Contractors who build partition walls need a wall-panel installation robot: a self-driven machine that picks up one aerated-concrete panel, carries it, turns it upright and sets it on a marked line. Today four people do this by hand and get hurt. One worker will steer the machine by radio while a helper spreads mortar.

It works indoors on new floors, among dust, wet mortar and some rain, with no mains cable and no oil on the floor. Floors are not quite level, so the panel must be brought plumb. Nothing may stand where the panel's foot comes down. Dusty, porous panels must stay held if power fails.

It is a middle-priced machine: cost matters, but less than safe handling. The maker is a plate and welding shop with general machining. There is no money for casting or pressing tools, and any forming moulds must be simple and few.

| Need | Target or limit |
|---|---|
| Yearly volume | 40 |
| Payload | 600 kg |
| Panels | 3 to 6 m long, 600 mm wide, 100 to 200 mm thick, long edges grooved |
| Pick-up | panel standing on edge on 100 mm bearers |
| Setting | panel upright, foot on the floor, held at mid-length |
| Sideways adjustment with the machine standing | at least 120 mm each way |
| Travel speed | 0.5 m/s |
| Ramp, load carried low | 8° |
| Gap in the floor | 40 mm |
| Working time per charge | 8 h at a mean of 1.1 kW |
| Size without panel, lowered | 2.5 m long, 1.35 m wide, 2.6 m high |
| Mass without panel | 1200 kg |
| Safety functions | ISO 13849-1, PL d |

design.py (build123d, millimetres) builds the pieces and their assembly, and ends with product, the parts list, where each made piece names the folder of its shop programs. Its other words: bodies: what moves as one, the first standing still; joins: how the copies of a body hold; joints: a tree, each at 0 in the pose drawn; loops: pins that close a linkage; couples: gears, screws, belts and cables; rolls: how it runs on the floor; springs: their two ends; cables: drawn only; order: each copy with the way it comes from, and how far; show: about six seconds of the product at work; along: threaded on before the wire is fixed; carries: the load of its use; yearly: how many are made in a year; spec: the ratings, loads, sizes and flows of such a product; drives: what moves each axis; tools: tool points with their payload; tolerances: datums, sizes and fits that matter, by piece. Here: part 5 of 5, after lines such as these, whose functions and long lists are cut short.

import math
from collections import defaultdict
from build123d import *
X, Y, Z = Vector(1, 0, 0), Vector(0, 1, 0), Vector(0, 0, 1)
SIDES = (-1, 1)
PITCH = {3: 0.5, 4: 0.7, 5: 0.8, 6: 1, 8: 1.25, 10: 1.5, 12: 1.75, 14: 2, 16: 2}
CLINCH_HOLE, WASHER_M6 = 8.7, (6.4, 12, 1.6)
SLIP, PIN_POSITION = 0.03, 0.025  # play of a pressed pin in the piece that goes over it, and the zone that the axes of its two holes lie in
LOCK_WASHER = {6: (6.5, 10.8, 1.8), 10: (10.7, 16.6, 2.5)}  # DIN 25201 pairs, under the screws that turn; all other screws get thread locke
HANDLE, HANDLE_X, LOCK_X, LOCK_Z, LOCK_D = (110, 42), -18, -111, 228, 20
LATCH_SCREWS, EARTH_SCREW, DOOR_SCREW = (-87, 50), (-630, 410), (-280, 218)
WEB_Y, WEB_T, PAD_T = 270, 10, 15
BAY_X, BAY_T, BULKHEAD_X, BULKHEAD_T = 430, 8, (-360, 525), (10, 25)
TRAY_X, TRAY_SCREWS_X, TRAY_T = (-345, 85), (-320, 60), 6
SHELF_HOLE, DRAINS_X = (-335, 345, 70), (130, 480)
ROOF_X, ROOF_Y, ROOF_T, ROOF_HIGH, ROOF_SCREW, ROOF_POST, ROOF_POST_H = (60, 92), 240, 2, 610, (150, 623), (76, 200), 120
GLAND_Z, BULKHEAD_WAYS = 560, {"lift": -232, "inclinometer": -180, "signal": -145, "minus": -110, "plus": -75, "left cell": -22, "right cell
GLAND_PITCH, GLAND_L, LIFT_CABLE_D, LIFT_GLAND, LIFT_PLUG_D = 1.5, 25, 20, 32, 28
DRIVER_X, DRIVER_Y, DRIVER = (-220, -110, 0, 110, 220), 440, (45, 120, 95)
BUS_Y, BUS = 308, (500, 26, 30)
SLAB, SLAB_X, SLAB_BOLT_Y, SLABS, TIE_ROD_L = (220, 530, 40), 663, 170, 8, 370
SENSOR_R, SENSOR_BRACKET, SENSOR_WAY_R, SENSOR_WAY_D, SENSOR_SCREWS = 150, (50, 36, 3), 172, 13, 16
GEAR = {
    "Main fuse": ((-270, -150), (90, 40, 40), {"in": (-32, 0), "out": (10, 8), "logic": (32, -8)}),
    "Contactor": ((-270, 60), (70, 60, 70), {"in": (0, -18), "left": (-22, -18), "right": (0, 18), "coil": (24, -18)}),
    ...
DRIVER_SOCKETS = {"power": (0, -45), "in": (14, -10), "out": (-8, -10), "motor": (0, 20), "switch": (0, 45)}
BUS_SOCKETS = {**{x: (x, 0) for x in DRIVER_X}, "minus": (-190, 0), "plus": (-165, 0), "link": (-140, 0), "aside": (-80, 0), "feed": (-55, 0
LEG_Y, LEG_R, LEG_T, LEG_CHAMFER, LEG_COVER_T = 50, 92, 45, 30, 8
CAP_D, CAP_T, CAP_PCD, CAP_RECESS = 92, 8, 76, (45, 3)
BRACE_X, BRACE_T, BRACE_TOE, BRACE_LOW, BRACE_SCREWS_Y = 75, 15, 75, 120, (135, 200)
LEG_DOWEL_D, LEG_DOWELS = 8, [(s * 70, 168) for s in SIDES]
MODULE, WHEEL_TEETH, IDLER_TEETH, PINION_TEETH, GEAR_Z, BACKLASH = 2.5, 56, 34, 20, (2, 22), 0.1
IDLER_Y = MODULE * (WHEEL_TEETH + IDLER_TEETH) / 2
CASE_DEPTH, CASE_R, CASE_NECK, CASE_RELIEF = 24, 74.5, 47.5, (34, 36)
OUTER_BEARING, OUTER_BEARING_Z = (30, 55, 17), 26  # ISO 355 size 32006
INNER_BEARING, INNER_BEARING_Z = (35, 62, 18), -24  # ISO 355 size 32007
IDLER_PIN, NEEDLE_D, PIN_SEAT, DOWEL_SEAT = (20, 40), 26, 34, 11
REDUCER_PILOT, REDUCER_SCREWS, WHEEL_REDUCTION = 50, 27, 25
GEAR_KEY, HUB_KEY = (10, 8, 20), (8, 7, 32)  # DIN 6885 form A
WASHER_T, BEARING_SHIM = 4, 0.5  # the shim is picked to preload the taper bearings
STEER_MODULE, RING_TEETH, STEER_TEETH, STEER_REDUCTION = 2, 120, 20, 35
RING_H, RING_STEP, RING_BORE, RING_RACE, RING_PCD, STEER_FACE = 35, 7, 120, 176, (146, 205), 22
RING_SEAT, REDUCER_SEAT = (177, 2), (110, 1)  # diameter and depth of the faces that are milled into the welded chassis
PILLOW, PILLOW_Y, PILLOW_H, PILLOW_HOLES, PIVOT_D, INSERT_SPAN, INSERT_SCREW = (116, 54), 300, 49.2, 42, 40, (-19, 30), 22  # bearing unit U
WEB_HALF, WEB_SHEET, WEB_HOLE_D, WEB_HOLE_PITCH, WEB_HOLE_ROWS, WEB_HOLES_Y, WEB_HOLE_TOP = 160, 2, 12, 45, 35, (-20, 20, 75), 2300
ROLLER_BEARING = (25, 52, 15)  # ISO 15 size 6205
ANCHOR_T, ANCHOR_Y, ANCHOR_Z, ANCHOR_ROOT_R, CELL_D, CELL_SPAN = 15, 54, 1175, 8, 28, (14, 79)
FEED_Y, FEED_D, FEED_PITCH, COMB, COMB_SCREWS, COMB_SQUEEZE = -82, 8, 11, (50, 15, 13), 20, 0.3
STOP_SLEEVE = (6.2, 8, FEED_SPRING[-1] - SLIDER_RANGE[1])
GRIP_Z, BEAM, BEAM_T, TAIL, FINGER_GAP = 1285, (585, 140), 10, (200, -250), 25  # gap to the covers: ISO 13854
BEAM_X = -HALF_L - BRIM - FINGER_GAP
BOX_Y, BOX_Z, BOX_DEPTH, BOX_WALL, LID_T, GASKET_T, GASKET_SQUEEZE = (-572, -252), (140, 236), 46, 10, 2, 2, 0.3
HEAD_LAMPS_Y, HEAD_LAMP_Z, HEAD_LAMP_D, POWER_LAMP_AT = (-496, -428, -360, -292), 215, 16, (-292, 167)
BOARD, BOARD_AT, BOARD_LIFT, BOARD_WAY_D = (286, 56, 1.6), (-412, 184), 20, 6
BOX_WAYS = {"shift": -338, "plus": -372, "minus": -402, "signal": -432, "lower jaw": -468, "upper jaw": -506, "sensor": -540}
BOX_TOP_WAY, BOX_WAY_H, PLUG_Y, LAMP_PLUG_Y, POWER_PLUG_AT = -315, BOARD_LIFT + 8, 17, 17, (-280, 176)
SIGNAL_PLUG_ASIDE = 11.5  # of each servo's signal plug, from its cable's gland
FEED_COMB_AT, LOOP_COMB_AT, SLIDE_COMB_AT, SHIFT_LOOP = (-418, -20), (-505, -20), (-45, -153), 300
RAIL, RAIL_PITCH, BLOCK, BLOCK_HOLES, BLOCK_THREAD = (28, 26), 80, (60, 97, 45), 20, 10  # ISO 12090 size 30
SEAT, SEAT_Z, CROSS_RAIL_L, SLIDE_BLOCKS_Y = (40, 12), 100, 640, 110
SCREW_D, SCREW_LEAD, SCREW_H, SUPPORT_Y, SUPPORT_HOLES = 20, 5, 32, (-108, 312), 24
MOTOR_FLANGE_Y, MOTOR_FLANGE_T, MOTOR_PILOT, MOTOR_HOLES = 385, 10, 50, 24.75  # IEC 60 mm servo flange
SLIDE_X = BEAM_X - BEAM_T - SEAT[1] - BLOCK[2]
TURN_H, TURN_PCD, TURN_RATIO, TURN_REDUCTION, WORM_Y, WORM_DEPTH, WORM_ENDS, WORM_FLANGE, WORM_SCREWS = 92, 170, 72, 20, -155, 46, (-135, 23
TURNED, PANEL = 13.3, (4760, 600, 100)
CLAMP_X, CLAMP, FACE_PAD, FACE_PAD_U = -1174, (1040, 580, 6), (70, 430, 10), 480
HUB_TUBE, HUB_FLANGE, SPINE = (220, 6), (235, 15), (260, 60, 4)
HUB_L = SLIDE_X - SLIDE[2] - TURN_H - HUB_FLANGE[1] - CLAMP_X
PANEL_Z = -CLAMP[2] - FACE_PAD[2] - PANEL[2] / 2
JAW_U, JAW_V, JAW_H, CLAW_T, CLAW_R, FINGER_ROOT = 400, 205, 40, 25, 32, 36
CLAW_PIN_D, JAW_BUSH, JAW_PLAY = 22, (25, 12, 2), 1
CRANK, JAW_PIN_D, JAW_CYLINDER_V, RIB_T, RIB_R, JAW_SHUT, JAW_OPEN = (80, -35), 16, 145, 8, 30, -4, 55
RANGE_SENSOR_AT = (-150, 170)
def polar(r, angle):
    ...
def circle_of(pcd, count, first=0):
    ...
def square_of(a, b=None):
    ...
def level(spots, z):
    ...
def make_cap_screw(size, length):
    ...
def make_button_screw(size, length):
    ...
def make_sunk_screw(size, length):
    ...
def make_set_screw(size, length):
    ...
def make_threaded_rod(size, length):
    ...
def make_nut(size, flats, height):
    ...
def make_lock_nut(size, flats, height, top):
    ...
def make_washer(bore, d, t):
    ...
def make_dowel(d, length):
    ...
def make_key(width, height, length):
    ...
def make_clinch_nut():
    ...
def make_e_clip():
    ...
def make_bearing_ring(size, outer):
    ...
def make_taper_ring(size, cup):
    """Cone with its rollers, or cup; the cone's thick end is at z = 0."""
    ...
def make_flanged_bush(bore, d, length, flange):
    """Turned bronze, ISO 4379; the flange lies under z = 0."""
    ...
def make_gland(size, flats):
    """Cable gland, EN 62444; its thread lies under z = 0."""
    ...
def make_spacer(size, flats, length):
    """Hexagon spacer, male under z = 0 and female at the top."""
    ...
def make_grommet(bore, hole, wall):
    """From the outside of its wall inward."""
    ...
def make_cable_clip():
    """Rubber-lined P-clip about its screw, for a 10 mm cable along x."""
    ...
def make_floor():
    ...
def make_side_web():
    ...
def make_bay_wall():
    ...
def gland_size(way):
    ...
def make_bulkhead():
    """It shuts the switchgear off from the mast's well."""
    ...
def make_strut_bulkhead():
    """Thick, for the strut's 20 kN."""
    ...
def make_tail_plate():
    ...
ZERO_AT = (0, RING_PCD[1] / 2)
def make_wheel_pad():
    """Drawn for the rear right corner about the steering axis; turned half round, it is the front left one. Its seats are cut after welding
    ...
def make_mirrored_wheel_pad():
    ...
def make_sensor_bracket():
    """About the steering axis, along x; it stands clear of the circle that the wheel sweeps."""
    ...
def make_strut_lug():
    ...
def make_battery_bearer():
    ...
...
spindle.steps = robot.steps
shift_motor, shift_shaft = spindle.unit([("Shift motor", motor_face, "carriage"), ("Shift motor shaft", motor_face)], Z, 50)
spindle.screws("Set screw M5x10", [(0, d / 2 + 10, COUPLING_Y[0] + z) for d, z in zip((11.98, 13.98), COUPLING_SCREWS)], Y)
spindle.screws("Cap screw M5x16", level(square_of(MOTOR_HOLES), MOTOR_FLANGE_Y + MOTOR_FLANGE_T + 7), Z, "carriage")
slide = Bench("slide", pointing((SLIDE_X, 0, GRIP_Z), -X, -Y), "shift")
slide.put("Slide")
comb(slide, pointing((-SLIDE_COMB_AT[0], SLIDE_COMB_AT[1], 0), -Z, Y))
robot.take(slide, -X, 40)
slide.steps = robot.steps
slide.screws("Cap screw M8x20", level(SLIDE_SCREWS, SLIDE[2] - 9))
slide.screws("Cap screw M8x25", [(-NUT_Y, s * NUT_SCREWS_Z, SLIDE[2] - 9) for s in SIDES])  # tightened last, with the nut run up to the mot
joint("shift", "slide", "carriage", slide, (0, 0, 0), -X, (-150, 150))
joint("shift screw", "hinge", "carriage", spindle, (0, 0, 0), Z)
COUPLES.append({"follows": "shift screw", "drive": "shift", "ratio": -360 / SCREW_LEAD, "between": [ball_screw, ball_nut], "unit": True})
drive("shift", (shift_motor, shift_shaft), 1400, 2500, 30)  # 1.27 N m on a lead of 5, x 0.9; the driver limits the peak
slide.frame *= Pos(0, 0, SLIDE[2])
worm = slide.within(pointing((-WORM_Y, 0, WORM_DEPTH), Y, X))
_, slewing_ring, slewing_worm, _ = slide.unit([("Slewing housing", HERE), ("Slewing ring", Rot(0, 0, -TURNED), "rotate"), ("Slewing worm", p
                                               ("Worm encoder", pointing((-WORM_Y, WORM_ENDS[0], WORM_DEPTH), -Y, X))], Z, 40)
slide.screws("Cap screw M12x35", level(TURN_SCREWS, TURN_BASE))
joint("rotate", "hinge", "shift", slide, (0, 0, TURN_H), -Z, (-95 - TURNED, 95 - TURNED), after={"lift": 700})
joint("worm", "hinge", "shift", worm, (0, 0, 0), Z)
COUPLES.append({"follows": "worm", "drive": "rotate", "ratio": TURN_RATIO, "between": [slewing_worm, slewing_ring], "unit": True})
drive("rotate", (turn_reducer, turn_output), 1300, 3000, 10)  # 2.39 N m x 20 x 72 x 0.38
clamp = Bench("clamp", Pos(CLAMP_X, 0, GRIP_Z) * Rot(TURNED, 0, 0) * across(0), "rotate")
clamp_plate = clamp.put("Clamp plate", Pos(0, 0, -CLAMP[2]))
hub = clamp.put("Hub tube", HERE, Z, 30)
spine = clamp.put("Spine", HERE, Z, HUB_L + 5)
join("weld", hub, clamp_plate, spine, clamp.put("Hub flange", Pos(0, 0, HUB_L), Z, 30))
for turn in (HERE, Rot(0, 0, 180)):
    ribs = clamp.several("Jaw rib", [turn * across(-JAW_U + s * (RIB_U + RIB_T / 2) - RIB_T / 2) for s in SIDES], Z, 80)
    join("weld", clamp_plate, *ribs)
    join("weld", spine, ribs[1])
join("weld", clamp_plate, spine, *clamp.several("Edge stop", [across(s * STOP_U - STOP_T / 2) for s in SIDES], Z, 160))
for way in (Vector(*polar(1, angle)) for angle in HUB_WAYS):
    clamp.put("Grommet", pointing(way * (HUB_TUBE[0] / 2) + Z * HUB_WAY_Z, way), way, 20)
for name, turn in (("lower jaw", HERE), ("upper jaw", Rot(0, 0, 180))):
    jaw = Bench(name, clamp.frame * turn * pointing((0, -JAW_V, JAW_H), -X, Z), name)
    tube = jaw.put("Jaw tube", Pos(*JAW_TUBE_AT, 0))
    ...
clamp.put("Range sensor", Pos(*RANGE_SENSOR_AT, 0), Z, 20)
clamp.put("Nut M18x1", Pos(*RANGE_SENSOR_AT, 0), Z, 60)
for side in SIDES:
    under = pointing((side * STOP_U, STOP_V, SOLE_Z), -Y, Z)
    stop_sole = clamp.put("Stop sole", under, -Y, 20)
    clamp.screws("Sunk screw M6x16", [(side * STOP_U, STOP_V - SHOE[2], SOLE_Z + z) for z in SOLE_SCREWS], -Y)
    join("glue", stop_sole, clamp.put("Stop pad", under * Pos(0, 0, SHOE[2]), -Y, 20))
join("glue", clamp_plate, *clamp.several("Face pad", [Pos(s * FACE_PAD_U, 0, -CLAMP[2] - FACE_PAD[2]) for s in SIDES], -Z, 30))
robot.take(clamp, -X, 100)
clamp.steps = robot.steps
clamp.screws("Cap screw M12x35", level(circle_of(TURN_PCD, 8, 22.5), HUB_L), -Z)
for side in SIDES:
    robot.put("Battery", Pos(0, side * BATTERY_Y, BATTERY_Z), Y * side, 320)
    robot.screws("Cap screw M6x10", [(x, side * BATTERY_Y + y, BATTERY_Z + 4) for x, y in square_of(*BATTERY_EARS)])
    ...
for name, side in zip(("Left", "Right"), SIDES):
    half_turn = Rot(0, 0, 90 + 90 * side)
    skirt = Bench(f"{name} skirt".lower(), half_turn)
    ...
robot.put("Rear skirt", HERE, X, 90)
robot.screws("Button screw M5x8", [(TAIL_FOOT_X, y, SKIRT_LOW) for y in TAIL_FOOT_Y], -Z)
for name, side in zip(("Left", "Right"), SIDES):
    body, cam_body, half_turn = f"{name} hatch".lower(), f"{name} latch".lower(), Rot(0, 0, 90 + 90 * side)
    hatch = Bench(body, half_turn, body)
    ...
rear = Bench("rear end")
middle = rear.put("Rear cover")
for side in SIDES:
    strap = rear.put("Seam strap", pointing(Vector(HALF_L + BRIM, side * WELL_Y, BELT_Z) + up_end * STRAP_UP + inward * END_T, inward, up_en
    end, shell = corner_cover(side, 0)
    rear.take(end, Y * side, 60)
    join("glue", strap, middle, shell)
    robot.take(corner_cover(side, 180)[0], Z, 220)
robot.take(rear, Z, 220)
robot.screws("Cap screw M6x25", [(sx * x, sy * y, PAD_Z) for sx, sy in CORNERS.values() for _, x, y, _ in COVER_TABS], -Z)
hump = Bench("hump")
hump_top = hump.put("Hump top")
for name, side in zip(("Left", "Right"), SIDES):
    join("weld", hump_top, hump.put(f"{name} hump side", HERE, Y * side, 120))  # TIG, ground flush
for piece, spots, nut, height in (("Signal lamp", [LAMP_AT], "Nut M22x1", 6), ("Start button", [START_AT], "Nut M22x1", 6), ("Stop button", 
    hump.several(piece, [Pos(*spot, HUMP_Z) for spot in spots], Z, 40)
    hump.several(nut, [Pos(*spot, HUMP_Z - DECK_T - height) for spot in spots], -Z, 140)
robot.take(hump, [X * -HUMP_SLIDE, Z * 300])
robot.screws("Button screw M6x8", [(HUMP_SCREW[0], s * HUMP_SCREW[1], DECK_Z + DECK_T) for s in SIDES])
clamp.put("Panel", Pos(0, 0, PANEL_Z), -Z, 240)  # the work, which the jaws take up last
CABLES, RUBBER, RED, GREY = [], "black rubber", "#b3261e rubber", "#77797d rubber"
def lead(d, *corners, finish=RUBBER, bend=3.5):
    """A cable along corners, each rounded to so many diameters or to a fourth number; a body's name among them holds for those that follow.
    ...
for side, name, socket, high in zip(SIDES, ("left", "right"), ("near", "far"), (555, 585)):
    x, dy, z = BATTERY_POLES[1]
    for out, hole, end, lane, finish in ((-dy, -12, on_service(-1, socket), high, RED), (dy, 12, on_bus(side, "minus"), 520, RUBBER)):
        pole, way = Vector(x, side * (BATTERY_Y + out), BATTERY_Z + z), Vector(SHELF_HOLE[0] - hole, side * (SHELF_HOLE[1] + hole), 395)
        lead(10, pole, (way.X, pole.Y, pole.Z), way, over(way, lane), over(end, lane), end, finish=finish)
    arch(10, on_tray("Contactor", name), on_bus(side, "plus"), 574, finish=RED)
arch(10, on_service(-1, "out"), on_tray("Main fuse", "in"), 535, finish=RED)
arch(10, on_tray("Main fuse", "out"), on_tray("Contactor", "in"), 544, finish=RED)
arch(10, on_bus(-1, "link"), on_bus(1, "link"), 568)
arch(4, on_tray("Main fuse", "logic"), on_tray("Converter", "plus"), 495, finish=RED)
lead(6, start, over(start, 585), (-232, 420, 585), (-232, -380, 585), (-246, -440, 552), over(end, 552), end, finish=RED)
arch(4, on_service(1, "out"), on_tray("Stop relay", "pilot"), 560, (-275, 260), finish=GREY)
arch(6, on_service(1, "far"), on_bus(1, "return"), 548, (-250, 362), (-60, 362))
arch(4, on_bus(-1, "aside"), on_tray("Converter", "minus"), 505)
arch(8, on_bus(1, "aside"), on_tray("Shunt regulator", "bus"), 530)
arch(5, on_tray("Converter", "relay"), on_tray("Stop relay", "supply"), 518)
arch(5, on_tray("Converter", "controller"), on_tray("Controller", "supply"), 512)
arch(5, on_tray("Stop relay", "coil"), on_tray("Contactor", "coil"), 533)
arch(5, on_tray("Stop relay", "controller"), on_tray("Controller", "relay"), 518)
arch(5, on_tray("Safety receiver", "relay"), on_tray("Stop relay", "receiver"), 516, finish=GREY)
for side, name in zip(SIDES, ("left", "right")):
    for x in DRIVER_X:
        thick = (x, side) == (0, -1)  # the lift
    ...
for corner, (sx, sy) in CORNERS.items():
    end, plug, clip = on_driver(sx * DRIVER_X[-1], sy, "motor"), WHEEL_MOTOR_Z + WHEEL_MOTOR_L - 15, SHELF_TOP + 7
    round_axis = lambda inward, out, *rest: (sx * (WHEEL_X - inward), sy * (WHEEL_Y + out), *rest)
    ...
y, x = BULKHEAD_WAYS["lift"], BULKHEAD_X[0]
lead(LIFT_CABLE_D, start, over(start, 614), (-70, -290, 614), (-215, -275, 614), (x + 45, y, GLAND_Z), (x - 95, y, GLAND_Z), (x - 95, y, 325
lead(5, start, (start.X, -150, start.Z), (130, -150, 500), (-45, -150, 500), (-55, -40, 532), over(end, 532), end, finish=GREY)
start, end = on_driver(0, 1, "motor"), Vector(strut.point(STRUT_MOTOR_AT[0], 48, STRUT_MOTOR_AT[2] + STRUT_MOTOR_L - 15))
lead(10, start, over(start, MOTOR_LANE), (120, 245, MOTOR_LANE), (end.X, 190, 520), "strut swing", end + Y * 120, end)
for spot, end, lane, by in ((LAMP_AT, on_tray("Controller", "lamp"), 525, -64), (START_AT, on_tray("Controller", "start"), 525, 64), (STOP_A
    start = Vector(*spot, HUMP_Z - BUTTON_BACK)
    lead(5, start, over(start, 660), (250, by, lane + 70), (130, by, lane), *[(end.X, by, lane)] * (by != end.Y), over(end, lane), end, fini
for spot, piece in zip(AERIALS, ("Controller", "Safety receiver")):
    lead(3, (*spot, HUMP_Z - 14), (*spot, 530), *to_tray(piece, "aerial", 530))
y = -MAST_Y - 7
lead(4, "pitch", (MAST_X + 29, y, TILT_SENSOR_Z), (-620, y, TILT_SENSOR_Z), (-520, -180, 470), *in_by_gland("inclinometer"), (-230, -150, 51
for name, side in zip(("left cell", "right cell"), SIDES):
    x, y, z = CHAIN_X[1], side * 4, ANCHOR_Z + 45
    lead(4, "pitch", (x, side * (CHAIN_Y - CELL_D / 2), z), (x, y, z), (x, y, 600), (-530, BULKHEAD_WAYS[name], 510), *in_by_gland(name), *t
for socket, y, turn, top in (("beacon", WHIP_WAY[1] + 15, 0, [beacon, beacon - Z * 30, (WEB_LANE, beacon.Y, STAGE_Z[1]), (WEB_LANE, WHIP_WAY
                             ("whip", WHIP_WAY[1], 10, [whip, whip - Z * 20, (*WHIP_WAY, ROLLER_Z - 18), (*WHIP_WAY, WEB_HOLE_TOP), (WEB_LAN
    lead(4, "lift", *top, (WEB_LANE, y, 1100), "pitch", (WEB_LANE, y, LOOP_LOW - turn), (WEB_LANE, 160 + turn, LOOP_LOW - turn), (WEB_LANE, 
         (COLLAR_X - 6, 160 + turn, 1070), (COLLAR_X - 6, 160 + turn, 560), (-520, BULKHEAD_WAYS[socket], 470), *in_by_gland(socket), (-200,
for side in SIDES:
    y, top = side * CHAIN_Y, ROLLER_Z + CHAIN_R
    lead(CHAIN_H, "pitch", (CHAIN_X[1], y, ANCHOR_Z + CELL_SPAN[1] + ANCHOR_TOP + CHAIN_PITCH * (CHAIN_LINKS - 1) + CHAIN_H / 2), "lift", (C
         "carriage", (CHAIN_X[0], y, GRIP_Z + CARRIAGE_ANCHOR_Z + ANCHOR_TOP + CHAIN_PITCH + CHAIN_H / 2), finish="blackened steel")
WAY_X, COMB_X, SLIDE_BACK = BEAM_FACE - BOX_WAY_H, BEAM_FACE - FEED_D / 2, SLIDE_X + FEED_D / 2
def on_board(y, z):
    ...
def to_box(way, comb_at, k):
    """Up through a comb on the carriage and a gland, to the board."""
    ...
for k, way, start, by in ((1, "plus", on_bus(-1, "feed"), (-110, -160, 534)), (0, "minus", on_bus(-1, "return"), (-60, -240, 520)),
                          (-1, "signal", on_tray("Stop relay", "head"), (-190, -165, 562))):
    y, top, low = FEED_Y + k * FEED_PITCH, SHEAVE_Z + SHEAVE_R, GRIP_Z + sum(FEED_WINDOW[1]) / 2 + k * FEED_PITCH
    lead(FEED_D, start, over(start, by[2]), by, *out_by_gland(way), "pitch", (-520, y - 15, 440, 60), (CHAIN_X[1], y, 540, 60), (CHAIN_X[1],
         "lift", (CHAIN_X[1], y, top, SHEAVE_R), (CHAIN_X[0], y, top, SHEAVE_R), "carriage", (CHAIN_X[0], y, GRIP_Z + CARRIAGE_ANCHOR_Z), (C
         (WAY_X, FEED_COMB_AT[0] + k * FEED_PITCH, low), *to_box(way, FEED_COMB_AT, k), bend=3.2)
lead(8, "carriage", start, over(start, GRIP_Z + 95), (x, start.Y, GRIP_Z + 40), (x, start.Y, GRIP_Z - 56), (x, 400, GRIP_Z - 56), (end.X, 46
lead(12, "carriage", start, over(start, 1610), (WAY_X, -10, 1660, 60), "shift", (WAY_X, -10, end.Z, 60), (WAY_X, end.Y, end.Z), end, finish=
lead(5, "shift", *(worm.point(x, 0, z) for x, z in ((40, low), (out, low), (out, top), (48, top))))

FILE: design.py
for k, branch, angle in zip((1, -1, 0), ("lower jaw", "sensor", "upper jaw"), HUB_WAYS):  # they hang in a loop under the ball screw, clamped at both ends
    step, (y, z), bottom = k * FEED_PITCH, SLIDE_COMB_AT, GRIP_Z - SHIFT_LOOP
    inside, outside = (clamp.point(*polar(r, angle), HUB_WAY_Z) for r in (50, 135))
    tail = [clamp.point(*RANGE_SENSOR_AT, HUB_WAY_Z), clamp.point(*RANGE_SENSOR_AT, 50)] if branch == "sensor" else \
        [f"{branch} swing", *(clamp.point((2 * k - 1) * (JAW_MOTOR_AT[1] + reach - JAW_U), (2 * k - 1) * (JAW_CYLINDER_V - JAW_MOTOR_AT[2] - JAW_MOTOR_L + 15), JAW_H + CRANK[0]) for reach in (70, 38))]
    lead(FEED_D, "carriage", *to_box(branch, LOOP_COMB_AT, k)[::-1], (SLIDE_BACK, LOOP_COMB_AT[0] + step, bottom + step, 90 - step), (SLIDE_BACK, -310 - step / 2, bottom + step, 90 - step),
         "shift", (SLIDE_BACK, -150 - step / 2, GRIP_Z + z + step, 90 + step), (SLIDE_BACK, y + 48 - step, GRIP_Z + z + step), (SLIDE_BACK, y + 48 - step, GRIP_Z - 34), (SLIDE_X - 50, y + 48 - step, GRIP_Z - 34),
         "rotate", clamp.point(*polar(35, angle), HUB_L), inside, outside, *tail, bend=3)
for y in (BOX_WAYS[branch] for branch in ("upper jaw", "lower jaw", "shift")):  # each servo cable's signal cores
    lead(2, "carriage", on_board(y, -PLUG_Y), *(on_board(y + SIGNAL_PLUG_ASIDE, z) + X * 3.5 for z in (-8, -2)), finish=GREY)
lead(2, "carriage", *(on_board(BOX_TOP_WAY, z) for z in (PLUG_Y, 31)), *(on_board(BOX_TOP_WAY - SIGNAL_PLUG_ASIDE, z) + X * 3.5 for z in (31, 21)), finish=GREY, bend=3)
for (y, z), plug in [*[((y, HEAD_LAMP_Z), (y, BOARD_AT[1] + LAMP_PLUG_Y)) for y in HEAD_LAMPS_Y], (POWER_LAMP_AT, POWER_PLUG_AT)]:
    for core, finish in ((-1.25, RED), (1.25, RUBBER)):
        start, end = Vector(BEAM_X - 20, y - core, GRIP_Z + z), Vector(WAY_X - 2, plug[0] - core, GRIP_Z + plug[1])
        lead(1.5, "carriage", start, start - X * 30, (start.X - 30, end.Y, end.Z), end, finish=finish)


# ---------------------------------------------------------------- what each piece is

BLACK, SILVER, PALE, SLATE, ZINC, STEEL = "#16171b paint", "#b9bbc0 paint", "#e0e0dc paint", "#39414d paint", "zinc steel", "steel"
S355, S235, DC01, AL6061, AL5052 = "structural steel S355", "mild steel S235", "steel DC01", "aluminium 6061-T6", "aluminium 5052-H32"
MADE = {
    (S355, BLACK): ["Floor", "Side web", "Bay wall", "Bulkhead", "Strut bulkhead", "Tail plate", "Wheel pad", "Mirrored wheel pad", "Strut lug", "Battery bearer", "Mast post", "Mast foot", "Trunnion",
                    "Lower collar side", "Upper collar side", "Lower collar bar", "Upper collar bar", "Anchor bracket", "Stage post", "Stage web", "Head bar", "Sheave hanger", "Head cheek",
                    "Carriage", "Carriage cheek", "Carriage bracket", "Gusset", "Rail seat", "Support seat", "Clamp plate", "Hub tube", "Hub flange", "Spine", "Jaw rib", "Edge stop", "Jaw tube"],
    (S355, ZINC): ["Steering plate", "Leg brace", "End stop", "Claw", "Driven claw", "Shoe", "Shoe lug", "Stop sole", "Pinion washer", "Hub washer"],
    (S355, PALE): ["Leg cover"],
    (S355, "blackened steel"): ["Chain roller"],
    (S235, BLACK): ["Counterweight", "Mast cap", "Sensor bracket"],
    (S235, STEEL): ["Roller shim"],
    (DC01, BLACK): ["Side skirt", "Hatch sill", "Rear skirt", "Left front skirt", "Right front skirt", "Well wall", "Hump top", "Board cover"],
    (DC01, SLATE): ["Left hump side", "Right hump side"],
    (DC01, SILVER): ["Left deck", "Right deck", "Hatch top", "Hatch ledge"],
    (DC01, ZINC): ["Side tab", "End tab", "Seam strap"],
    (AL6061, PALE): ["Gear leg", "Axle cap"],
    (AL6061, "aluminium"): ["Driver shelf", "Switchgear tray"],
    (AL6061, "black anodised aluminium"): ["Slide", "Nut housing", "Board box", "Feed slider"],
    ("aluminium 7075-T6", "black anodised aluminium"): ["Rim"],
    (AL5052, "aluminium"): ["Cable trough", "Rain roof"],
    (AL5052, BLACK): ["Hatch door"],
    ("steel C45", "blackened steel"): ["Axle housing"],
    ("alloy steel 42CrMo4", STEEL): ["Axle"],
    ("alloy steel 42CrMo4", ZINC): ["Strut pin", "Claw pin", "Jaw pin", "Sheave pin"],
    ("spring steel", ZINC): ["Feed spring"],
    ("hardened shaft steel", STEEL): ["Roller axle"],
    ("wear steel 450 HB", STEEL): ["Mast track", "Stage track"],
    ("foam", "black rubber"): ["Hatch seal"],
    ("case-hardening steel 16MnCr5", STEEL): ["Wheel gear", "Idler gear", "Drive pinion", "Steering pinion"],
    ("rubber NR", "black rubber"): ["Shoe pad", "Face pad", "Stop pad"],
    ("ABS", SILVER): ["Rear cover", "Left front cover", "Right front cover"],
    ("rubber EPDM", "black rubber"): ["Board gasket"],
    ("acetal (POM)", "black plastic"): ["Feed sheave"],
    ("PA12", "black plastic"): ["Cable comb"],
    ("FR4", "green"): ["Head board"],
}


def thread(d, start, end, pitch=None, male=False):
    return {"male": male, "d": d, "pitch": pitch or PITCH[d], "from": numbers(start), "to": numbers(end)}


def sockets(d, spots, way, depth):
    return [thread(d, Vector(spot), Vector(spot) + way * depth) for spot in spots]


def stem(d, top, end, pitch=1):
    return [thread(d, (0, 0, top), (0, 0, end), pitch, True)]


def bought(name, finish, grams=None, threads=None, material="steel", **more):
    return {"bought": name, "finish": finish, "material": material, **({"grams": grams} if grams else {}), **({"threads": threads} if threads else {}), **more}


WHEEL_DRIVE = f"servo gearmotor 48 V 750 W with brake and safety encoder, right-angle reducer {WHEEL_REDUCTION}:1 with splined shaft"
STEER_DRIVE = f"servo gearmotor 48 V 400 W with absolute encoder, planetary reducer {STEER_REDUCTION}:1 with splined shaft"
TURN_DRIVE = f"servo gearmotor 48 V 750 W with driver, two-channel safe torque off, brake and absolute encoder, planetary reducer {TURN_REDUCTION}:1"
SHIFT_DRIVE = "servo motor 48 V 400 W with driver, two-channel safe torque off, brake and absolute encoder"
LIFT_DRIVE = "electric cylinder 48 V 2 kW, 20 kN, stroke 1410, ball screw 40 x 10 with safety nut, brake, absolute safety encoder and end switches"
PITCH_DRIVE = "electric cylinder 48 V 750 W, 20 kN, stroke 400, ball screw 32 x 5, spherical plain eyes, brake, absolute encoder and end switches"
JAW_DRIVE = "electric cylinder 48 V 400 W, 20 kN, 32 kN peak, stroke 100, self-locking screw 28 x 5 with spring pack, force sensor, brake, safety encoder, and driver with two-channel inputs for safe torque off and safe direction"
SLEWING_RING, SLEWING_DRIVE = "slewing bearing 120 x 244 with centring spigot, 120 teeth of module 2", "worm gearbox slewing drive 72:1, raceway 230, with encoder"
GUIDE, BALL_SCREW, CHAIN = "linear guide size 30", "ball screw 20 x 5 with flanged nut", "leaf chain LH0844 with M12 anchor bolt"
HINGE, LATCH = "concealed friction torque hinge 60 mm, 7 N m, with one weld-on and one screw-on leaf", "flush handle with quarter-turn cam lock"
PILLOW_UNIT, GUIDE_ROLLER = "self-aligning pillow block bearing unit UCPA208, 40 mm, tapped base", "combined mast roller 89.5 mm with thrust roller, on its flange plate, 28 kN"
TYRE = "press-on band tyre 250 x 76 x 200, polyurethane 95 Shore A, 1250 kg"  # a front wheel carries 1000 kg at most
SAFE_DRIVER = "IP65, safe CAN, with brake output, two-channel safe torque off, safely limited speed and safe position"
CASE, AL = "black paint", "aluminium"
BOUGHT = {
    "Wheel reducer": bought(WHEEL_DRIVE, AL, 4200, sockets(6, level(square_of(REDUCER_SCREWS), 0), -Z, 14), AL),
    "Wheel motor": bought(WHEEL_DRIVE, CASE, 3300, None, AL),
    "Wheel output": bought(WHEEL_DRIVE, STEEL, 250, sockets(6, [(0, 0, LEG_COVER_T + GEAR_Z[1] - 1)], -Z, 16)),
    "Steering reducer": bought(STEER_DRIVE, AL, 1200, None, AL),
    "Steering motor": bought(STEER_DRIVE, CASE, 1300, None, AL),
    "Steering output": bought(STEER_DRIVE, STEEL, 250, sockets(6, [(0, 0, STEER_REACH + STEER_FACE - 1)], -Z, 16)),
    "Fixed ring": bought(SLEWING_RING, STEEL, 3500, sockets(8, level(circle_of(RING_PCD[0], 6), RING_STEP + RING_H + RING_SEAT[1]), -Z, 20)),
    "Toothed ring": bought(SLEWING_RING, STEEL, 4700),
    "Inner cone": bought("taper roller bearing 32007", STEEL, 150), "Inner cup": bought("taper roller bearing 32007", STEEL, 75),
    "Outer cone": bought("taper roller bearing 32006", STEEL, 115), "Outer cup": bought("taper roller bearing 32006", STEEL, 55),
    "Tyre band": bought(TYRE, "blackened steel", 1900), "Tyre": bought(TYRE, "#55534f rubber", 1150, None, "TPU"),
    "Needle bearing": bought("needle roller bearing HK2020", STEEL, 24),
    "Axle seal": bought("radial shaft seal 35 x 62 x 7, double lip", "black rubber", 15, None, "rubber NBR"),
    "Zero switch": bought("inductive proximity switch M12, 24 V", "chrome", 30, stem(12, 23, -PAD_T), "brass"),
    "Key 10x8x20": bought("parallel key DIN 6885 A 10 x 8 x 20", STEEL), "Key 8x7x32": bought("parallel key DIN 6885 A 8 x 7 x 32", STEEL),
    "Idler pin": bought("hardened and ground dowel pin ISO 8734 20 x 40", STEEL), "Bearing shim": bought("shim ring DIN 988 45 x 55 x 0.5", STEEL),
    "Lock washer M6": bought("wedge lock washer pair DIN 25201 M6", ZINC), "Lock washer M10": bought("wedge lock washer pair DIN 25201 M10", ZINC),
    "Pillow block": bought(PILLOW_UNIT, CASE, 1300, sockets(14, [(s * PILLOW_HOLES, -PILLOW_H, 0) for s in SIDES], Y, 25), "cast iron"),
    "Pillow insert": bought(PILLOW_UNIT, STEEL, 500, [thread(8, way * 26.5 + Z * INSERT_SCREW, way * (PIVOT_D / 2) + Z * INSERT_SCREW) for way in INSERT_WAYS]),
    "Guide stud": bought(GUIDE_ROLLER, "blackened steel", 1300), "Guide roller": bought(GUIDE_ROLLER, STEEL, 850),
    "Load cell": bought("in-line tension load cell 20 kN, M12, two channels, IP67", "stainless steel", 300, stem(12, CELL_SPAN[0], ANCHOR_STUD[0], 1.75) + sockets(12, [(0, 0, CELL_SPAN[1])], -Z, 3 - ANCHOR_STUD[0]), "stainless steel"),
    "Load pin": bought("load measuring pin 25 mm with flange, 30 kN, two channels, IP67", "stainless steel", 420, None, "stainless steel"),
    "Jaw bush": bought("flanged bronze bush 22 x 25 x 12, with graphite plugs", "bronze", None, None, "phosphor bronze"),
    "Shim ring": bought("support washer DIN 988 25 x 35 x 2", STEEL),
    "Roller bearing inner": {"bought": "BEARING 6205"}, "Roller bearing outer": {"bought": "BEARING 6205"},
    "Lift cylinder": bought(LIFT_DRIVE, "black anodised aluminium", 34000, None, AL), "Lift motor": bought(LIFT_DRIVE, CASE, 8500, None, AL),
    "Lift rod": bought(LIFT_DRIVE, "chrome", 9000, sockets(12, [(0, 0, 0)], -Z, 30)),
    "Pitch cylinder": bought(PITCH_DRIVE, AL, 16000, None, AL), "Pitch motor": bought(PITCH_DRIVE, CASE, 3500, None, AL), "Pitch rod": bought(PITCH_DRIVE, "chrome", 5500),
    "Jaw cylinder": bought(JAW_DRIVE, "black anodised aluminium", 4600, None, AL), "Jaw motor": bought(JAW_DRIVE, CASE, 1900, None, AL), "Jaw rod": bought(JAW_DRIVE, "chrome", 1400),
    "Cross rail": bought(f"{GUIDE}, rail {CROSS_RAIL_L} long", STEEL, 2900),
    "Guide block": bought(f"{GUIDE}, ball carriage with wipers", STEEL, 880, sockets(8, level(square_of(BLOCK_HOLES), BLOCK[2]), -Z, BLOCK_THREAD)),
    "Chain run": bought(CHAIN, "blackened steel", 1200, stem(12, *ANCHOR_STUD[::-1], 1.75)), "Chain end": bought(CHAIN + ", carriage end", "blackened steel", 200, stem(12, *ANCHOR_STUD[::-1], 1.75)),
    "Grommet": bought("cable grommet 12 x 22", "black rubber", 4, None, "rubber EPDM"), "Web grommet": bought("cable grommet 8 x 12", "black rubber", 1, None, "rubber EPDM"),
    "Cable bush": bought("slit cable grommet 5 x 13, for a wall of 18", "black rubber", 4, None, "rubber EPDM"),
    "Shelf grommet": bought("cable grommet 60 x 70", "black rubber", 15, None, "rubber EPDM"), "Cable clip": bought("rubber-lined P-clip DIN 3016 for 10 mm", ZINC, 8),
    "Gland M16": {"bought": "GLAND M16"}, "Gland M20": bought("cable gland M20 x 1.5 for 12 mm, IP68", "black plastic", 12, stem(20, 0, -8, GLAND_PITCH), "PA6"),
    "Gland M32": bought("cable gland M32 x 1.5 for 20 mm, IP68", "black plastic", 35, stem(LIFT_GLAND, 0, -8, GLAND_PITCH), "PA6"),
    "Roof post": bought("hexagon spacer M5 x 120, male and female", ZINC, 50, stem(5, 0, -6, 0.8) + sockets(5, [(0, 0, ROOF_POST_H)], -Z, 10)),
    "Stop sleeve": bought("spacer sleeve 6.2 x 8 x 35", ZINC),
    "Keyhole stud": bought("self-clinching keyhole stud for 1.5 mm sheet", "stainless steel", 4, None, "stainless steel"),
    "Ball screw": bought(BALL_SCREW, STEEL, 1050), "Ball nut": bought(BALL_SCREW, STEEL, 350),
    "Screw support": bought("screw support bearing unit 15, floating", "blackened steel", 300), "Coupling": bought("bellows coupling 12 / 14 with set screws", AL, 70, sockets(5, [(0, 17, z) for z in COUPLING_SCREWS], -Y, 10), AL),
    "Motor bracket": bought("motor bracket with fixed screw support bearing unit 15, for a 60 mm servo flange", "blackened steel", 700, sockets(5, level(square_of(MOTOR_HOLES), MOTOR_FLANGE_Y + MOTOR_FLANGE_T - SUPPORT_Y[1]), -Z, MOTOR_FLANGE_T)),
    "Shift motor": bought(SHIFT_DRIVE, CASE, 1900, None, AL), "Shift motor shaft": bought(SHIFT_DRIVE, STEEL, 100),
    "Slewing housing": bought(SLEWING_DRIVE, CASE, 19000, sockets(8, [(x - WORM_Y, WORM_ENDS[1], WORM_DEPTH + z) for x, z in square_of(WORM_SCREWS)], -Y, 14), "cast iron"),
    "Slewing ring": bought(SLEWING_DRIVE, "blackened steel", 15000, sockets(12, level(circle_of(TURN_PCD, 8, 22.5), TURN_H), -Z, 24)),
    "Slewing worm": bought(SLEWING_DRIVE, STEEL, 3500), "Worm encoder": bought(SLEWING_DRIVE, "#8c1c2c paint", 300, None, AL),
    "Turn reducer": bought(TURN_DRIVE, "#55575c paint", 4500, None, AL), "Turn motor": bought(TURN_DRIVE, CASE, 3600, None, AL), "Turn output": bought(TURN_DRIVE, STEEL, 250),
    "Head lamp": bought("indicator lamp 48 V 0.5 W, amber, M16", "#e89a1c plastic", 15, stem(HEAD_LAMP_D, 0, -20), "PC"),
    "Power lamp": bought("indicator lamp 48 V 0.5 W, red, M16", "#d0231c plastic", 15, stem(HEAD_LAMP_D, 0, -20), "PC"),
    "Board pillar": bought("hexagon spacer M3 x 20, male and female", "brass", 4, stem(3, 0, -6, 0.5) + sockets(3, [(0, 0, BOARD_LIFT)], -Z, 6), "brass"),
    "Range sensor": bought("laser range sensor M18, 48 V, CAN", "chrome", 60, stem(18, 38, -CLAMP[2]), "brass"),
    "Inclinometer": bought("two-channel safety inclinometer 24 V, IP67", "black plastic", 80, None, AL),
    "Floor sensor": bought("time-of-flight floor-edge sensor 24 V 3 W, field of 150 degrees, two switching outputs, IP67", "black plastic", 90, None, AL),
    "Whip": bought("whip aerial 2.4 GHz with M12 stud", "stainless steel", 60, stem(12, 0, -11)), "Beacon": bought("sound and light alarm 24 V 3 W", "#f1dcd2 plastic", 60, None, "PC"),
    "Aerial": bought("stub aerial 2.4 GHz with M12 stud", "black plastic", 40, stem(12, 0, -14), "ABS"),
    "Signal lamp": bought("signal lamp 24 V 2 W, green, 22 mm", "#1fc98c plastic", 70, stem(22, 0, -14), "PC"),
    "Start button": bought("push button 24 V, 22 mm", "stainless steel", 40, stem(22, 0, -14)),
    "Stop button": bought("emergency stop button, two break contacts, 22 mm", "#b81c24 plastic", 60, stem(22, 0, -14), "PA6"),
    "Nut M12x1": bought("thin nut M12 x 1", ZINC, None, [thread(12, (0, 0, 0), (0, 0, 4), 1)]), "Nut M18x1": bought("thin nut M18 x 1", ZINC, None, [thread(18, (0, 0, 0), (0, 0, 4), 1)]),
    "Nut M22x1": bought("thin nut M22 x 1", ZINC, None, [thread(22, (0, 0, 0), (0, 0, 6), 1)]),
    "Fixed leaf": bought(HINGE, STEEL, 50), "Moving leaf": bought(HINGE, STEEL, 70),
    "Latch": bought(LATCH, "chrome", 260, sockets(4, [(x - LOCK_X, 0, 0) for x in LATCH_SCREWS], -Z, 4), "zinc"), "Latch cam": bought(LATCH, "chrome", 30),
    "Battery": bought("LiFePO4 battery 48 V 130 Ah with protection circuit, thermistors and a 150 A fuse", "#27354a paint", 58500),
    "Servo driver": bought(f"servo driver 48 V 20 A, 60 A peak, {SAFE_DRIVER}", "#30343a paint", 550, None, AL),
    "Lift driver": bought(f"servo driver 48 V 60 A, 150 A peak, {SAFE_DRIVER}", "#30343a paint", 750, None, AL),
    "Bus block": bought("two-pole distribution block 48 V 200 A with branch fuses", "grey plastic", 700, None, "PA6"),
    "Main switch": bought("battery changeover isolator switch 48 V 250 A for two batteries, run - off - charge, lockable, IP67, with terminal boots", "#b81c24 plastic", 350, None, "PA6"),
    "Charge socket": bought("two-pole charging socket 60 V 50 A, with pilot contacts and a 50 A fuse, IP65", "grey plastic", 80, None, "PC"),
    "Main fuse": bought("fuse block 80 V with a 200 A main fuse and 10 A for the converter", "black plastic", 200, None, "PA6"),
    "Contactor": bought("main contactor 48 V 250 A with precharge, coil 24 V", "black plastic", 600, None, "PA6"),
    "Converter": bought("DC converter 48 V to 24 V 15 A", AL, 600, None, AL), "Shunt regulator": bought("shunt regulator 58 V 500 W", AL, 900, None, AL),
    "Stop relay": bought("programmable two-channel safety controller 24 V, PL d, with three load-cell inputs, safe CAN and delayed outputs, IP65", "#e3c318 paint", 1100, None, AL),
    "Safety receiver": bought("radio safety receiver 24 V, PL d, for stop, enabling and release keys, IP65", "#e3c318 plastic", 200, None, "PA6"),
    "Controller": bought("vehicle controller 24 V 30 W with CAN and 2.4 GHz radio", "#30343a paint", 1400, None, AL),
    "Lock nut M16": {"bought": "ISO7040 M16"}, "Lock nut M5": {"bought": "ISO7040 M5"}, "Nut M6": {"bought": "ISO4032 M6"}, "Nut M12": {"bought": "ISO4032 M12"}, "Tie rod": {"bought": f"ROD M16x{TIE_ROD_L}"},
    "Clinch nut": {"bought": "CLINCH M6"}, "E-clip": {"bought": "DIN6799 12"}, "Washer M6": {"bought": "ISO7089 M6"},
    "Panel": bought("aerated concrete wall panel 4760 x 600 x 100", "#c4c7ce paint", 170000, None, "concrete", prop=True),
}
FINE_THREADS = {
    **{name: {"threads": [thread(12, (0, s * ZERO_AT[1], 0), (0, s * ZERO_AT[1], PAD_T), 1)]} for name, s in zip(("Mirrored wheel pad", "Wheel pad"), SIDES)},
    "Clamp plate": {"threads": [thread(18, (*RANGE_SENSOR_AT, 0), (*RANGE_SENSOR_AT, CLAMP[2]), 1)]},
    "Bulkhead": {"threads": [thread(gland_size(way), (y, GLAND_Z, 0), (y, GLAND_Z, BULKHEAD_T[0]), GLAND_PITCH) for way, y in BULKHEAD_WAYS.items()]},
    "Board box": {"threads": [thread(d, box_way(y, edge), Vector(box_way(y, edge)) - Y * (edge * BOX_WALL), GLAND_PITCH) for d, y, edge in [*[(16, y, -1) for y in BOX_WAYS.values()], (20, BOX_TOP_WAY, 1)]]},
}
STANDARDS = {"Cap screw": "ISO4762", "Button screw": "ISO7380", "Sunk screw": "ISO10642", "Set screw": "ISO4026", "Dowel": "ISO2338"}

for name in PLACES:
    kind, _, size = name.rpartition(" ")
    if kind in STANDARDS:
        BOUGHT[name] = {"bought": f"{STANDARDS[kind]} {size}", **({} if kind == "Dowel" else {"finish": ZINC if kind == "Button screw" else "blackened steel"})}


def pin_pattern(joint_z, dowel_z, bore_z):
    """The holes of both dowels and of the idler pin, which are finished in one set-up with the axle's bore; the datums are the joint face, that bore and a dowel."""
    spots = [*level(LEG_DOWELS, dowel_z), (0, IDLER_Y, bore_z)]
    return {"general": "ISO 2768-mK", "datums": [[BRACE_X, IDLER_Y, joint_z], [0, 0, bore_z], list(spots[0])],
            "features": [{"at": list(spot), "size": "H7", "position": PIN_POSITION} for spot in spots]}


def copies(name, part):
    return [place * part for place in PLACES[name]]


if __name__ == "__main__":
    assembly = Compound(children=[
        *copies("Floor", make_floor()),  # Floor
        *copies("Side web", make_side_web()),  # Side web
        *copies("Bulkhead", make_bulkhead()),  # Bulkhead
        *copies("Strut bulkhead", make_strut_bulkhead()),  # Strut bulkhead
        *copies("Tail plate", make_tail_plate()),  # Tail plate
        *copies("Strut lug", make_strut_lug()),  # Strut lug
        *copies("Bay wall", make_bay_wall()),  # Bay wall
        *copies("Wheel pad", make_wheel_pad()),  # Wheel pad
        *copies("Mirrored wheel pad", make_mirrored_wheel_pad()),  # Mirrored wheel pad
        *copies("Battery bearer", make_battery_bearer()),  # Battery bearer
        *copies("Dowel 10x20", make_dowel(10, 20)),  # Dowel 10x20
        *copies("Counterweight", make_counterweight()),  # Counterweight
        *copies("Tie rod", make_threaded_rod(16, TIE_ROD_L)),  # Tie rod
        *copies("Roof post", make_spacer(5, 8, ROOF_POST_H)),  # Roof post
        *copies("Gland M16", make_gland(16, 19)),  # Gland M16
        *copies("Gland M20", make_gland(20, 24)),  # Gland M20
        *copies("Gland M32", make_gland(LIFT_GLAND, 36)),  # Gland M32
        *copies("Rain roof", make_rain_roof()),  # Rain roof
        *copies("Lock nut M16", make_lock_nut(16, 24, 14.8, 19.6)),  # Lock nut M16
        *copies("Leg cover", make_leg_cover()),  # Leg cover
        *copies("Wheel reducer", make_wheel_reducer()),  # Wheel reducer
        *copies("Wheel motor", make_wheel_motor()),  # Wheel motor
        *copies("Wheel output", make_wheel_output()),  # Wheel output
        *copies("Sunk screw M6x20", make_sunk_screw(6, 20)),  # Sunk screw M6x20
        *copies("Axle housing", make_axle_housing()),  # Axle housing
        *copies("Cap screw M6x16", make_cap_screw(6, 16)),  # Cap screw M6x16
        *copies("Axle seal", make_axle_seal()),  # Axle seal
        *copies("Axle", make_axle()),  # Axle
        *copies("Inner cone", make_taper_ring(INNER_BEARING, False)),  # Inner cone
        *copies("Inner cup", make_taper_ring(INNER_BEARING, True)),  # Inner cup
        *copies("Key 10x8x20", make_key(*GEAR_KEY)),  # Key 10x8x20
        *copies("Wheel gear", make_wheel_gear()),  # Wheel gear
        *copies("Idler pin", make_dowel(*IDLER_PIN)),  # Idler pin
        *copies("Dowel 8x16", make_dowel(LEG_DOWEL_D, 16)),  # Dowel 8x16
        *copies("Idler gear", make_idler_gear()),  # Idler gear
        *copies("Needle bearing", make_washer(IDLER_PIN[0] + 0.04, NEEDLE_D, 20)),  # Needle bearing
        *copies("Drive pinion", make_drive_pinion()),  # Drive pinion
        *copies("Pinion washer", make_pinion_washer()),  # Pinion washer
        *copies("Lock washer M6", make_washer(*LOCK_WASHER[6])),  # Lock washer M6
        *copies("Gear leg", make_gear_leg()),  # Gear leg
        *copies("Cap screw M6x20", make_cap_screw(6, 20)),  # Cap screw M6x20
        *copies("Outer cone", make_taper_ring(OUTER_BEARING, False)),  # Outer cone
        *copies("Outer cup", make_taper_ring(OUTER_BEARING, True)),  # Outer cup
        *copies("Bearing shim", make_washer(CAP_RECESS[0], OUTER_BEARING[1] - 0.1, BEARING_SHIM)),  # Bearing shim
        *copies("Axle cap", make_axle_cap()),  # Axle cap
        *copies("Sunk screw M5x16", make_sunk_screw(5, 16)),  # Sunk screw M5x16
        *copies("Key 8x7x32", make_key(*HUB_KEY)),  # Key 8x7x32
        *copies("Rim", make_rim()),  # Rim
        *copies("Tyre band", make_tyre_band()),  # Tyre band
        *copies("Tyre", make_tyre()),  # Tyre
        *copies("Hub washer", make_hub_washer()),  # Hub washer
        *copies("Lock washer M10", make_washer(*LOCK_WASHER[10])),  # Lock washer M10
        *copies("Cap screw M10x25", make_cap_screw(10, 25)),  # Cap screw M10x25
        *copies("Steering plate", make_steering_plate()),  # Steering plate
        *copies("Leg brace", make_leg_brace()),  # Leg brace
        *copies("Sunk screw M10x35", make_sunk_screw(10, 35)),  # Sunk screw M10x35
        *copies("Fixed ring", make_fixed_ring()),  # Fixed ring
        *copies("Toothed ring", make_toothed_ring()),  # Toothed ring
        *copies("Cap screw M8x40", make_cap_screw(8, 40)),  # Cap screw M8x40
        *copies("Cap screw M8x30", make_cap_screw(8, 30)),  # Cap screw M8x30
        *copies("Steering reducer", make_steering_reducer()),  # Steering reducer
        *copies("Steering motor", make_steering_motor()),  # Steering motor
        *copies("Steering output", make_steering_output()),  # Steering output
        *copies("Steering pinion", make_steering_pinion()),  # Steering pinion
        *copies("Zero switch", make_zero_switch()),  # Zero switch
        *copies("Nut M12x1", make_nut(12, 17, 4)),  # Nut M12x1
        *copies("Mast foot", make_mast_foot()),  # Mast foot
        *copies("Mast post", make_mast_post()),  # Mast post
        *copies("Mast track", make_mast_track()),  # Mast track
        *copies("Stage track", make_stage_track()),  # Stage track
        *copies("Sunk screw M4x8", make_sunk_screw(4, 8)),  # Sunk screw M4x8
        *copies("Trunnion", make_trunnion()),  # Trunnion
        *copies("Lower collar side", make_lower_collar_side()),  # Lower collar side
        *copies("Lower collar bar", make_lower_collar_bar()),  # Lower collar bar
        *copies("Upper collar side", make_upper_collar_side()),  # Upper collar side
        *copies("Upper collar bar", make_upper_collar_bar()),  # Upper collar bar
        *copies("Anchor bracket", make_anchor_bracket()),  # Anchor bracket
        *copies("Load cell", make_load_cell()),  # Load cell
        *copies("Cap screw M6x110", make_cap_screw(6, 110)),  # Cap screw M6x110
        *copies("Nut M6", make_nut(6, 10, 5.2)),  # Nut M6
        *copies("Washer M6", make_washer(*WASHER_M6)),  # Washer M6
        *copies("Stop sleeve", make_washer(*STOP_SLEEVE)),  # Stop sleeve
        *copies("Feed spring", make_feed_spring()),  # Feed spring
        *copies("Feed slider", make_feed_slider()),  # Feed slider
        *copies("Inclinometer", make_inclinometer()),  # Inclinometer
        *copies("Cap screw M4x20", make_cap_screw(4, 20)),  # Cap screw M4x20
        *copies("Lift cylinder", make_lift_cylinder()),  # Lift cylinder
        *copies("Lift motor", make_lift_motor()),  # Lift motor
        *copies("Lift rod", make_lift_rod()),  # Lift rod
        *copies("Cap screw M10x35", make_cap_screw(10, 35)),  # Cap screw M10x35
        *copies("Stage post", make_stage_post()),  # Stage post
        *copies("Sheave hanger", make_sheave_hanger()),  # Sheave hanger
        *copies("Sheave pin", make_sheave_pin()),  # Sheave pin
        *copies("Feed sheave", make_feed_sheave()),  # Feed sheave
        *copies("Head bar", make_head_bar()),  # Head bar
        *copies("Stage web", make_stage_web()),  # Stage web
        *copies("Head cheek", make_head_cheek()),  # Head cheek
        *copies("Web grommet", make_grommet(8, WEB_HOLE_D, WEB_SHEET)),  # Web grommet
        *copies("Cable trough", make_cable_trough()),  # Cable trough
        *copies("Button screw M5x12", make_button_screw(5, 12)),  # Button screw M5x12
        *copies("Lock nut M5", make_lock_nut(5, 8, 4.7, 6.2)),  # Lock nut M5
        *copies("Cap screw M8x25", make_cap_screw(8, 25)),  # Cap screw M8x25
        *copies("Guide block", make_guide_block()),  # Guide block
        *copies("Roller shim", make_roller_shim()),  # Roller shim
        *copies("Guide stud", make_guide_stud()),  # Guide stud
        *copies("Guide roller", make_guide_roller()),  # Guide roller
        *copies("Cap screw M10x20", make_cap_screw(10, 20)),  # Cap screw M10x20
        *copies("End stop", make_end_stop()),  # End stop
        *copies("Sunk screw M8x25", make_sunk_screw(8, 25)),  # Sunk screw M8x25
        *copies("Sunk screw M12x50", make_sunk_screw(12, 50)),  # Sunk screw M12x50
        *copies("Cable comb", make_cable_comb()),  # Cable comb
        *copies("Chain run", make_chain_run()),  # Chain run
        *copies("Nut M12", make_nut(12, 18, NUT_M12)),  # Nut M12
        *copies("Chain roller", make_chain_roller()),  # Chain roller
        *copies("Roller bearing inner", make_bearing_ring(ROLLER_BEARING, False)),  # Roller bearing inner
        *copies("Roller bearing outer", make_bearing_ring(ROLLER_BEARING, True)),  # Roller bearing outer
        *copies("Shim ring", make_washer(ROLLER_BEARING[0] + 0.1, 35, 2)),  # Shim ring
        *copies("Roller axle", make_roller_axle()),  # Roller axle
        *copies("Set screw M6x12", make_set_screw(6, 12)),  # Set screw M6x12
        *copies("Mast cap", make_mast_cap()),  # Mast cap
        *copies("Whip", make_whip()),  # Whip
        *copies("Beacon", make_beacon()),  # Beacon
        *copies("Button screw M3x8", make_button_screw(3, 8)),  # Button screw M3x8
        *copies("Button screw M6x12", make_button_screw(6, 12)),  # Button screw M6x12
        *copies("Pillow block", make_pillow_block()),  # Pillow block
        *copies("Pillow insert", make_pillow_insert()),  # Pillow insert
        *copies("Set screw M8x8", make_set_screw(8, 8)),  # Set screw M8x8
        *copies("Cap screw M14x35", make_cap_screw(14, 35)),  # Cap screw M14x35
        *copies("Floor sensor", make_floor_sensor()),  # Floor sensor
        *copies("Sensor bracket", make_sensor_bracket()),  # Sensor bracket
        *copies("Cable bush", make_grommet(5, SENSOR_WAY_D, PAD_T + SENSOR_BRACKET[2])),  # Cable bush
        *copies("Cap screw M4x30", make_cap_screw(4, 30)),  # Cap screw M4x30
        *copies("Pitch cylinder", make_pitch_cylinder()),  # Pitch cylinder
        *copies("Pitch motor", make_pitch_motor()),  # Pitch motor
        *copies("Pitch rod", make_pitch_rod()),  # Pitch rod
        *copies("Strut pin", make_strut_pin()),  # Strut pin
        *copies("Load pin", make_load_pin()),  # Load pin
        *copies("Carriage", make_carriage()),  # Carriage
        *copies("Carriage bracket", make_carriage_bracket()),  # Carriage bracket
        *copies("Carriage cheek", make_carriage_cheek()),  # Carriage cheek
        *copies("Gusset", make_gusset()),  # Gusset
        *copies("Rail seat", make_rail_seat()),  # Rail seat
        *copies("Support seat", make_support_seat()),  # Support seat
        *copies("Chain end", make_chain_end()),  # Chain end
        *copies("Head lamp", make_head_lamp()),  # Head lamp
        *copies("Power lamp", make_head_lamp()),  # Power lamp
        *copies("Board box", make_board_box()),  # Board box
        *copies("Sunk screw M4x20", make_sunk_screw(4, 20)),  # Sunk screw M4x20
        *copies("Cap screw M8x20", make_cap_screw(8, 20)),  # Cap screw M8x20
        *copies("Board pillar", make_spacer(3, 5.5, BOARD_LIFT)),  # Board pillar
        *copies("Head board", make_head_board()),  # Head board
        *copies("Cap screw M3x6", make_cap_screw(3, 6)),  # Cap screw M3x6
        *copies("Board gasket", make_board_gasket()),  # Board gasket
        *copies("Board cover", make_board_cover()),  # Board cover
        *copies("Button screw M4x10", make_button_screw(4, 10)),  # Button screw M4x10
        *copies("Cross rail", make_cross_rail()),  # Cross rail
        *copies("Ball screw", make_ball_screw()),  # Ball screw
        *copies("Ball nut", make_ball_nut()),  # Ball nut
        *copies("Nut housing", make_nut_housing()),  # Nut housing
        *copies("Screw support", make_screw_support()),  # Screw support
        *copies("Motor bracket", make_motor_bracket()),  # Motor bracket
        *copies("Coupling", make_coupling()),  # Coupling
        *copies("Cap screw M6x30", make_cap_screw(6, 30)),  # Cap screw M6x30
        *copies("Shift motor", make_shift_motor()),  # Shift motor
        *copies("Shift motor shaft", make_shift_motor_shaft()),  # Shift motor shaft
        *copies("Set screw M5x10", make_set_screw(5, 10)),  # Set screw M5x10
        *copies("Cap screw M5x16", make_cap_screw(5, 16)),  # Cap screw M5x16
        *copies("Slide", make_slide()),  # Slide
        *copies("Slewing housing", make_slewing_housing()),  # Slewing housing
        *copies("Slewing ring", make_slewing_ring()),  # Slewing ring
        *copies("Slewing worm", make_slewing_worm()),  # Slewing worm
        *copies("Worm encoder", make_worm_encoder()),  # Worm encoder
        *copies("Cap screw M12x35", make_cap_screw(12, 35)),  # Cap screw M12x35
        *copies("Turn reducer", make_turn_reducer()),  # Turn reducer
        *copies("Turn motor", make_turn_motor()),  # Turn motor
        *copies("Turn output", make_turn_output()),  # Turn output
        *copies("Clamp plate", make_clamp_plate()),  # Clamp plate
        *copies("Hub tube", make_hub_tube()),  # Hub tube
        *copies("Spine", make_spine()),  # Spine
        *copies("Hub flange", make_hub_flange()),  # Hub flange
        *copies("Jaw rib", make_jaw_rib()),  # Jaw rib
        *copies("Edge stop", make_edge_stop()),  # Edge stop
        *copies("Grommet", make_grommet(12, HUB_WAY_D, HUB_TUBE[1] + 1)),  # Grommet
        *copies("Jaw tube", make_jaw_tube()),  # Jaw tube
        *copies("Claw", make_claw()),  # Claw
        *copies("Driven claw", make_driven_claw()),  # Driven claw
        *copies("Jaw bush", make_flanged_bush(CLAW_PIN_D, *JAW_BUSH)),  # Jaw bush
        *copies("Shoe", make_shoe()),  # Shoe
        *copies("Shoe lug", make_shoe_lug()),  # Shoe lug

        *copies("Sunk screw M6x16", make_sunk_screw(6, 16)),  # Sunk screw M6x16
        *copies("Shoe pad", make_shoe_pad()),  # Shoe pad
        *copies("Claw pin", make_claw_pin()),  # Claw pin
        *copies("Cap screw M6x12", make_cap_screw(6, 12)),  # Cap screw M6x12
        *copies("Jaw cylinder", make_jaw_cylinder()),  # Jaw cylinder
        *copies("Jaw motor", make_jaw_motor()),  # Jaw motor
        *copies("Jaw rod", make_jaw_rod()),  # Jaw rod
        *copies("Jaw pin", make_jaw_pin()),  # Jaw pin
        *copies("E-clip", make_e_clip()),  # E-clip
        *copies("Range sensor", make_range_sensor()),  # Range sensor
        *copies("Nut M18x1", make_nut(18, 24, 4)),  # Nut M18x1
        *copies("Stop sole", make_stop_sole()),  # Stop sole
        *copies("Stop pad", make_stop_pad()),  # Stop pad
        *copies("Face pad", make_face_pad()),  # Face pad
        *copies("Battery", make_battery()),  # Battery
        *copies("Cap screw M6x10", make_cap_screw(6, 10)),  # Cap screw M6x10
        *copies("Driver shelf", make_driver_shelf()),  # Driver shelf
        *copies("Shelf grommet", make_grommet(60, SHELF_HOLE[2], TRAY_T)),  # Shelf grommet
        *copies("Cable clip", make_cable_clip()),  # Cable clip
        *copies("Servo driver", gear_case(DRIVER, DRIVER_SOCKETS, 7)),  # Servo driver
        *copies("Cap screw M5x8", make_cap_screw(5, 8)),  # Cap screw M5x8
        *copies("Lift driver", make_lift_driver()),  # Lift driver
        *copies("Bus block", gear_case(BUS, BUS_SOCKETS)),  # Bus block
        *copies("Main switch", make_main_switch()),  # Main switch
        *copies("Well wall", make_well_wall()),  # Well wall
        *copies("Charge socket", make_charge_socket()),  # Charge socket
        *copies("Switchgear tray", make_switchgear_tray()),  # Switchgear tray
        *copies("Main fuse", gear_case(*GEAR["Main fuse"][1:])),  # Main fuse
        *copies("Contactor", gear_case(*GEAR["Contactor"][1:])),  # Contactor
        *copies("Converter", gear_case(*GEAR["Converter"][1:], 5)),  # Converter
        *copies("Shunt regulator", gear_case(*GEAR["Shunt regulator"][1:], 5)),  # Shunt regulator
        *copies("Stop relay", gear_case(*GEAR["Stop relay"][1:])),  # Stop relay
        *copies("Safety receiver", gear_case(*GEAR["Safety receiver"][1:])),  # Safety receiver
        *copies("Controller", gear_case(*GEAR["Controller"][1:])),  # Controller
        *copies("Side skirt", make_side_skirt()),  # Side skirt
        *copies("Hatch sill", make_hatch_sill()),  # Hatch sill
        *copies("Button screw M5x8", make_button_screw(5, 8)),  # Button screw M5x8
        *copies("Left front skirt", make_left_front_skirt()),  # Left front skirt
        *copies("Right front skirt", make_right_front_skirt()),  # Right front skirt
        *copies("Rear skirt", make_rear_skirt()),  # Rear skirt
        *copies("Hatch top", make_hatch_top()),  # Hatch top
        *copies("Hatch ledge", make_hatch_ledge()),  # Hatch ledge
        *copies("Hatch seal", make_hatch_seal()),  # Hatch seal
        *copies("Clinch nut", make_clinch_nut()),  # Clinch nut
        *copies("Fixed leaf", make_fixed_leaf()),  # Fixed leaf
        *copies("Moving leaf", make_moving_leaf()),  # Moving leaf
        *copies("Left deck", make_left_deck()),  # Left deck
        *copies("Keyhole stud", make_keyhole_stud()),  # Keyhole stud
        *copies("Hatch door", make_hatch_door()),  # Hatch door
        *copies("Button screw M6x8", make_button_screw(6, 8)),  # Button screw M6x8
        *copies("Latch", make_latch()),  # Latch
        *copies("Latch cam", make_latch_cam()),  # Latch cam
        *copies("Button screw M4x6", make_button_screw(4, 6)),  # Button screw M4x6
        *copies("Cap screw M6x25", make_cap_screw(6, 25)),  # Cap screw M6x25
        *copies("Right deck", make_right_deck()),  # Right deck
        *copies("Rear cover", make_rear_cover()),  # Rear cover
        *copies("Seam strap", make_seam_strap()),  # Seam strap
        *copies("Side tab", make_side_tab()),  # Side tab
        *copies("End tab", make_end_tab()),  # End tab
        *copies("Left front cover", make_left_front_cover()),  # Left front cover
        *copies("Right front cover", make_right_front_cover()),  # Right front cover
        *copies("Hump top", make_hump_top()),  # Hump top
        *copies("Left hump side", make_left_hump_side()),  # Left hump side
        *copies("Right hump side", make_right_hump_side()),  # Right hump side
        *copies("Signal lamp", make_signal_lamp()),  # Signal lamp
        *copies("Nut M22x1", make_nut(22, 27, 6)),  # Nut M22x1
        *copies("Start button", make_start_button()),  # Start button
        *copies("Stop button", make_stop_button()),  # Stop button
        *copies("Aerial", make_aerial()),  # Aerial
        *copies("Panel", make_panel()),  # Panel
    ])

UPRIGHT = 90 - TURNED
product = {
    "name": "Wall-panel installation robot",
    "yearly": 40,
    "pieces": {**{name: {"folder": name.lower().replace(" ", "_"), "material": material, "finish": finish, **FINE_THREADS.get(name, {})} for (material, finish), names in MADE.items() for name in names}, **BOUGHT},
    "bodies": dict(BODIES),
    "joins": JOINS,
    "joints": JOINTS,
    "loops": LOOPS,
    "couples": COUPLES,
    "drives": DRIVES,
    "springs": SPRINGS,
    "tools": [{"on": clamp_plate, "at": clamp.point(0, 0, PANEL_Z), "payload_kg": 600}],
    "carries": [{"on": ["Shoe pad-1", "Shoe pad-2"], "newtons": 5900}],  # the panel lying level; upright, it hangs by friction on all four
    "rolls": {"along": [-1, 0, 0], "wheels": [[f"{corner} wheel", f"Tyre-{k + 1}"] for k, corner in enumerate(CORNERS)]},
    "tolerances": {"Gear leg": pin_pattern(0, DOWEL_SEAT / 2, (CASE_DEPTH + PIN_SEAT) / 2), "Leg cover": pin_pattern(LEG_COVER_T, LEG_COVER_T / 2, LEG_COVER_T / 2)},
    "cables": CABLES,
    "order": robot.steps,
    "show": [
        {"move": {"roll": 500, "pitch": 3}, "seconds": 1.2},
        {"move": {"lift": 580}, "seconds": 1.2},
        {"move": {"rotate": UPRIGHT}, "seconds": 1.8},
        {"move": {"pitch": 0, **{f"{corner} steer": 90 for corner in CORNERS}}, "seconds": 1},
        {"move": {"shift": 120, "lift": 550}, "seconds": 0.8},
        {"move": {"lower jaw": JAW_OPEN, "upper jaw": JAW_OPEN}, "seconds": 0.8},
    ],
    "spec": {"grams": 1200000, "volts": 48, "watts": 1100, "run_hours": 8,  # watts: the mean over a shift
             "work": [{"drive": "lift", "by": "motor", "out": "carriage", "travel": LIFT_RANGE[1] - LIFT_RANGE[0], "newtons": 5900, "rated": 20000}]},
}
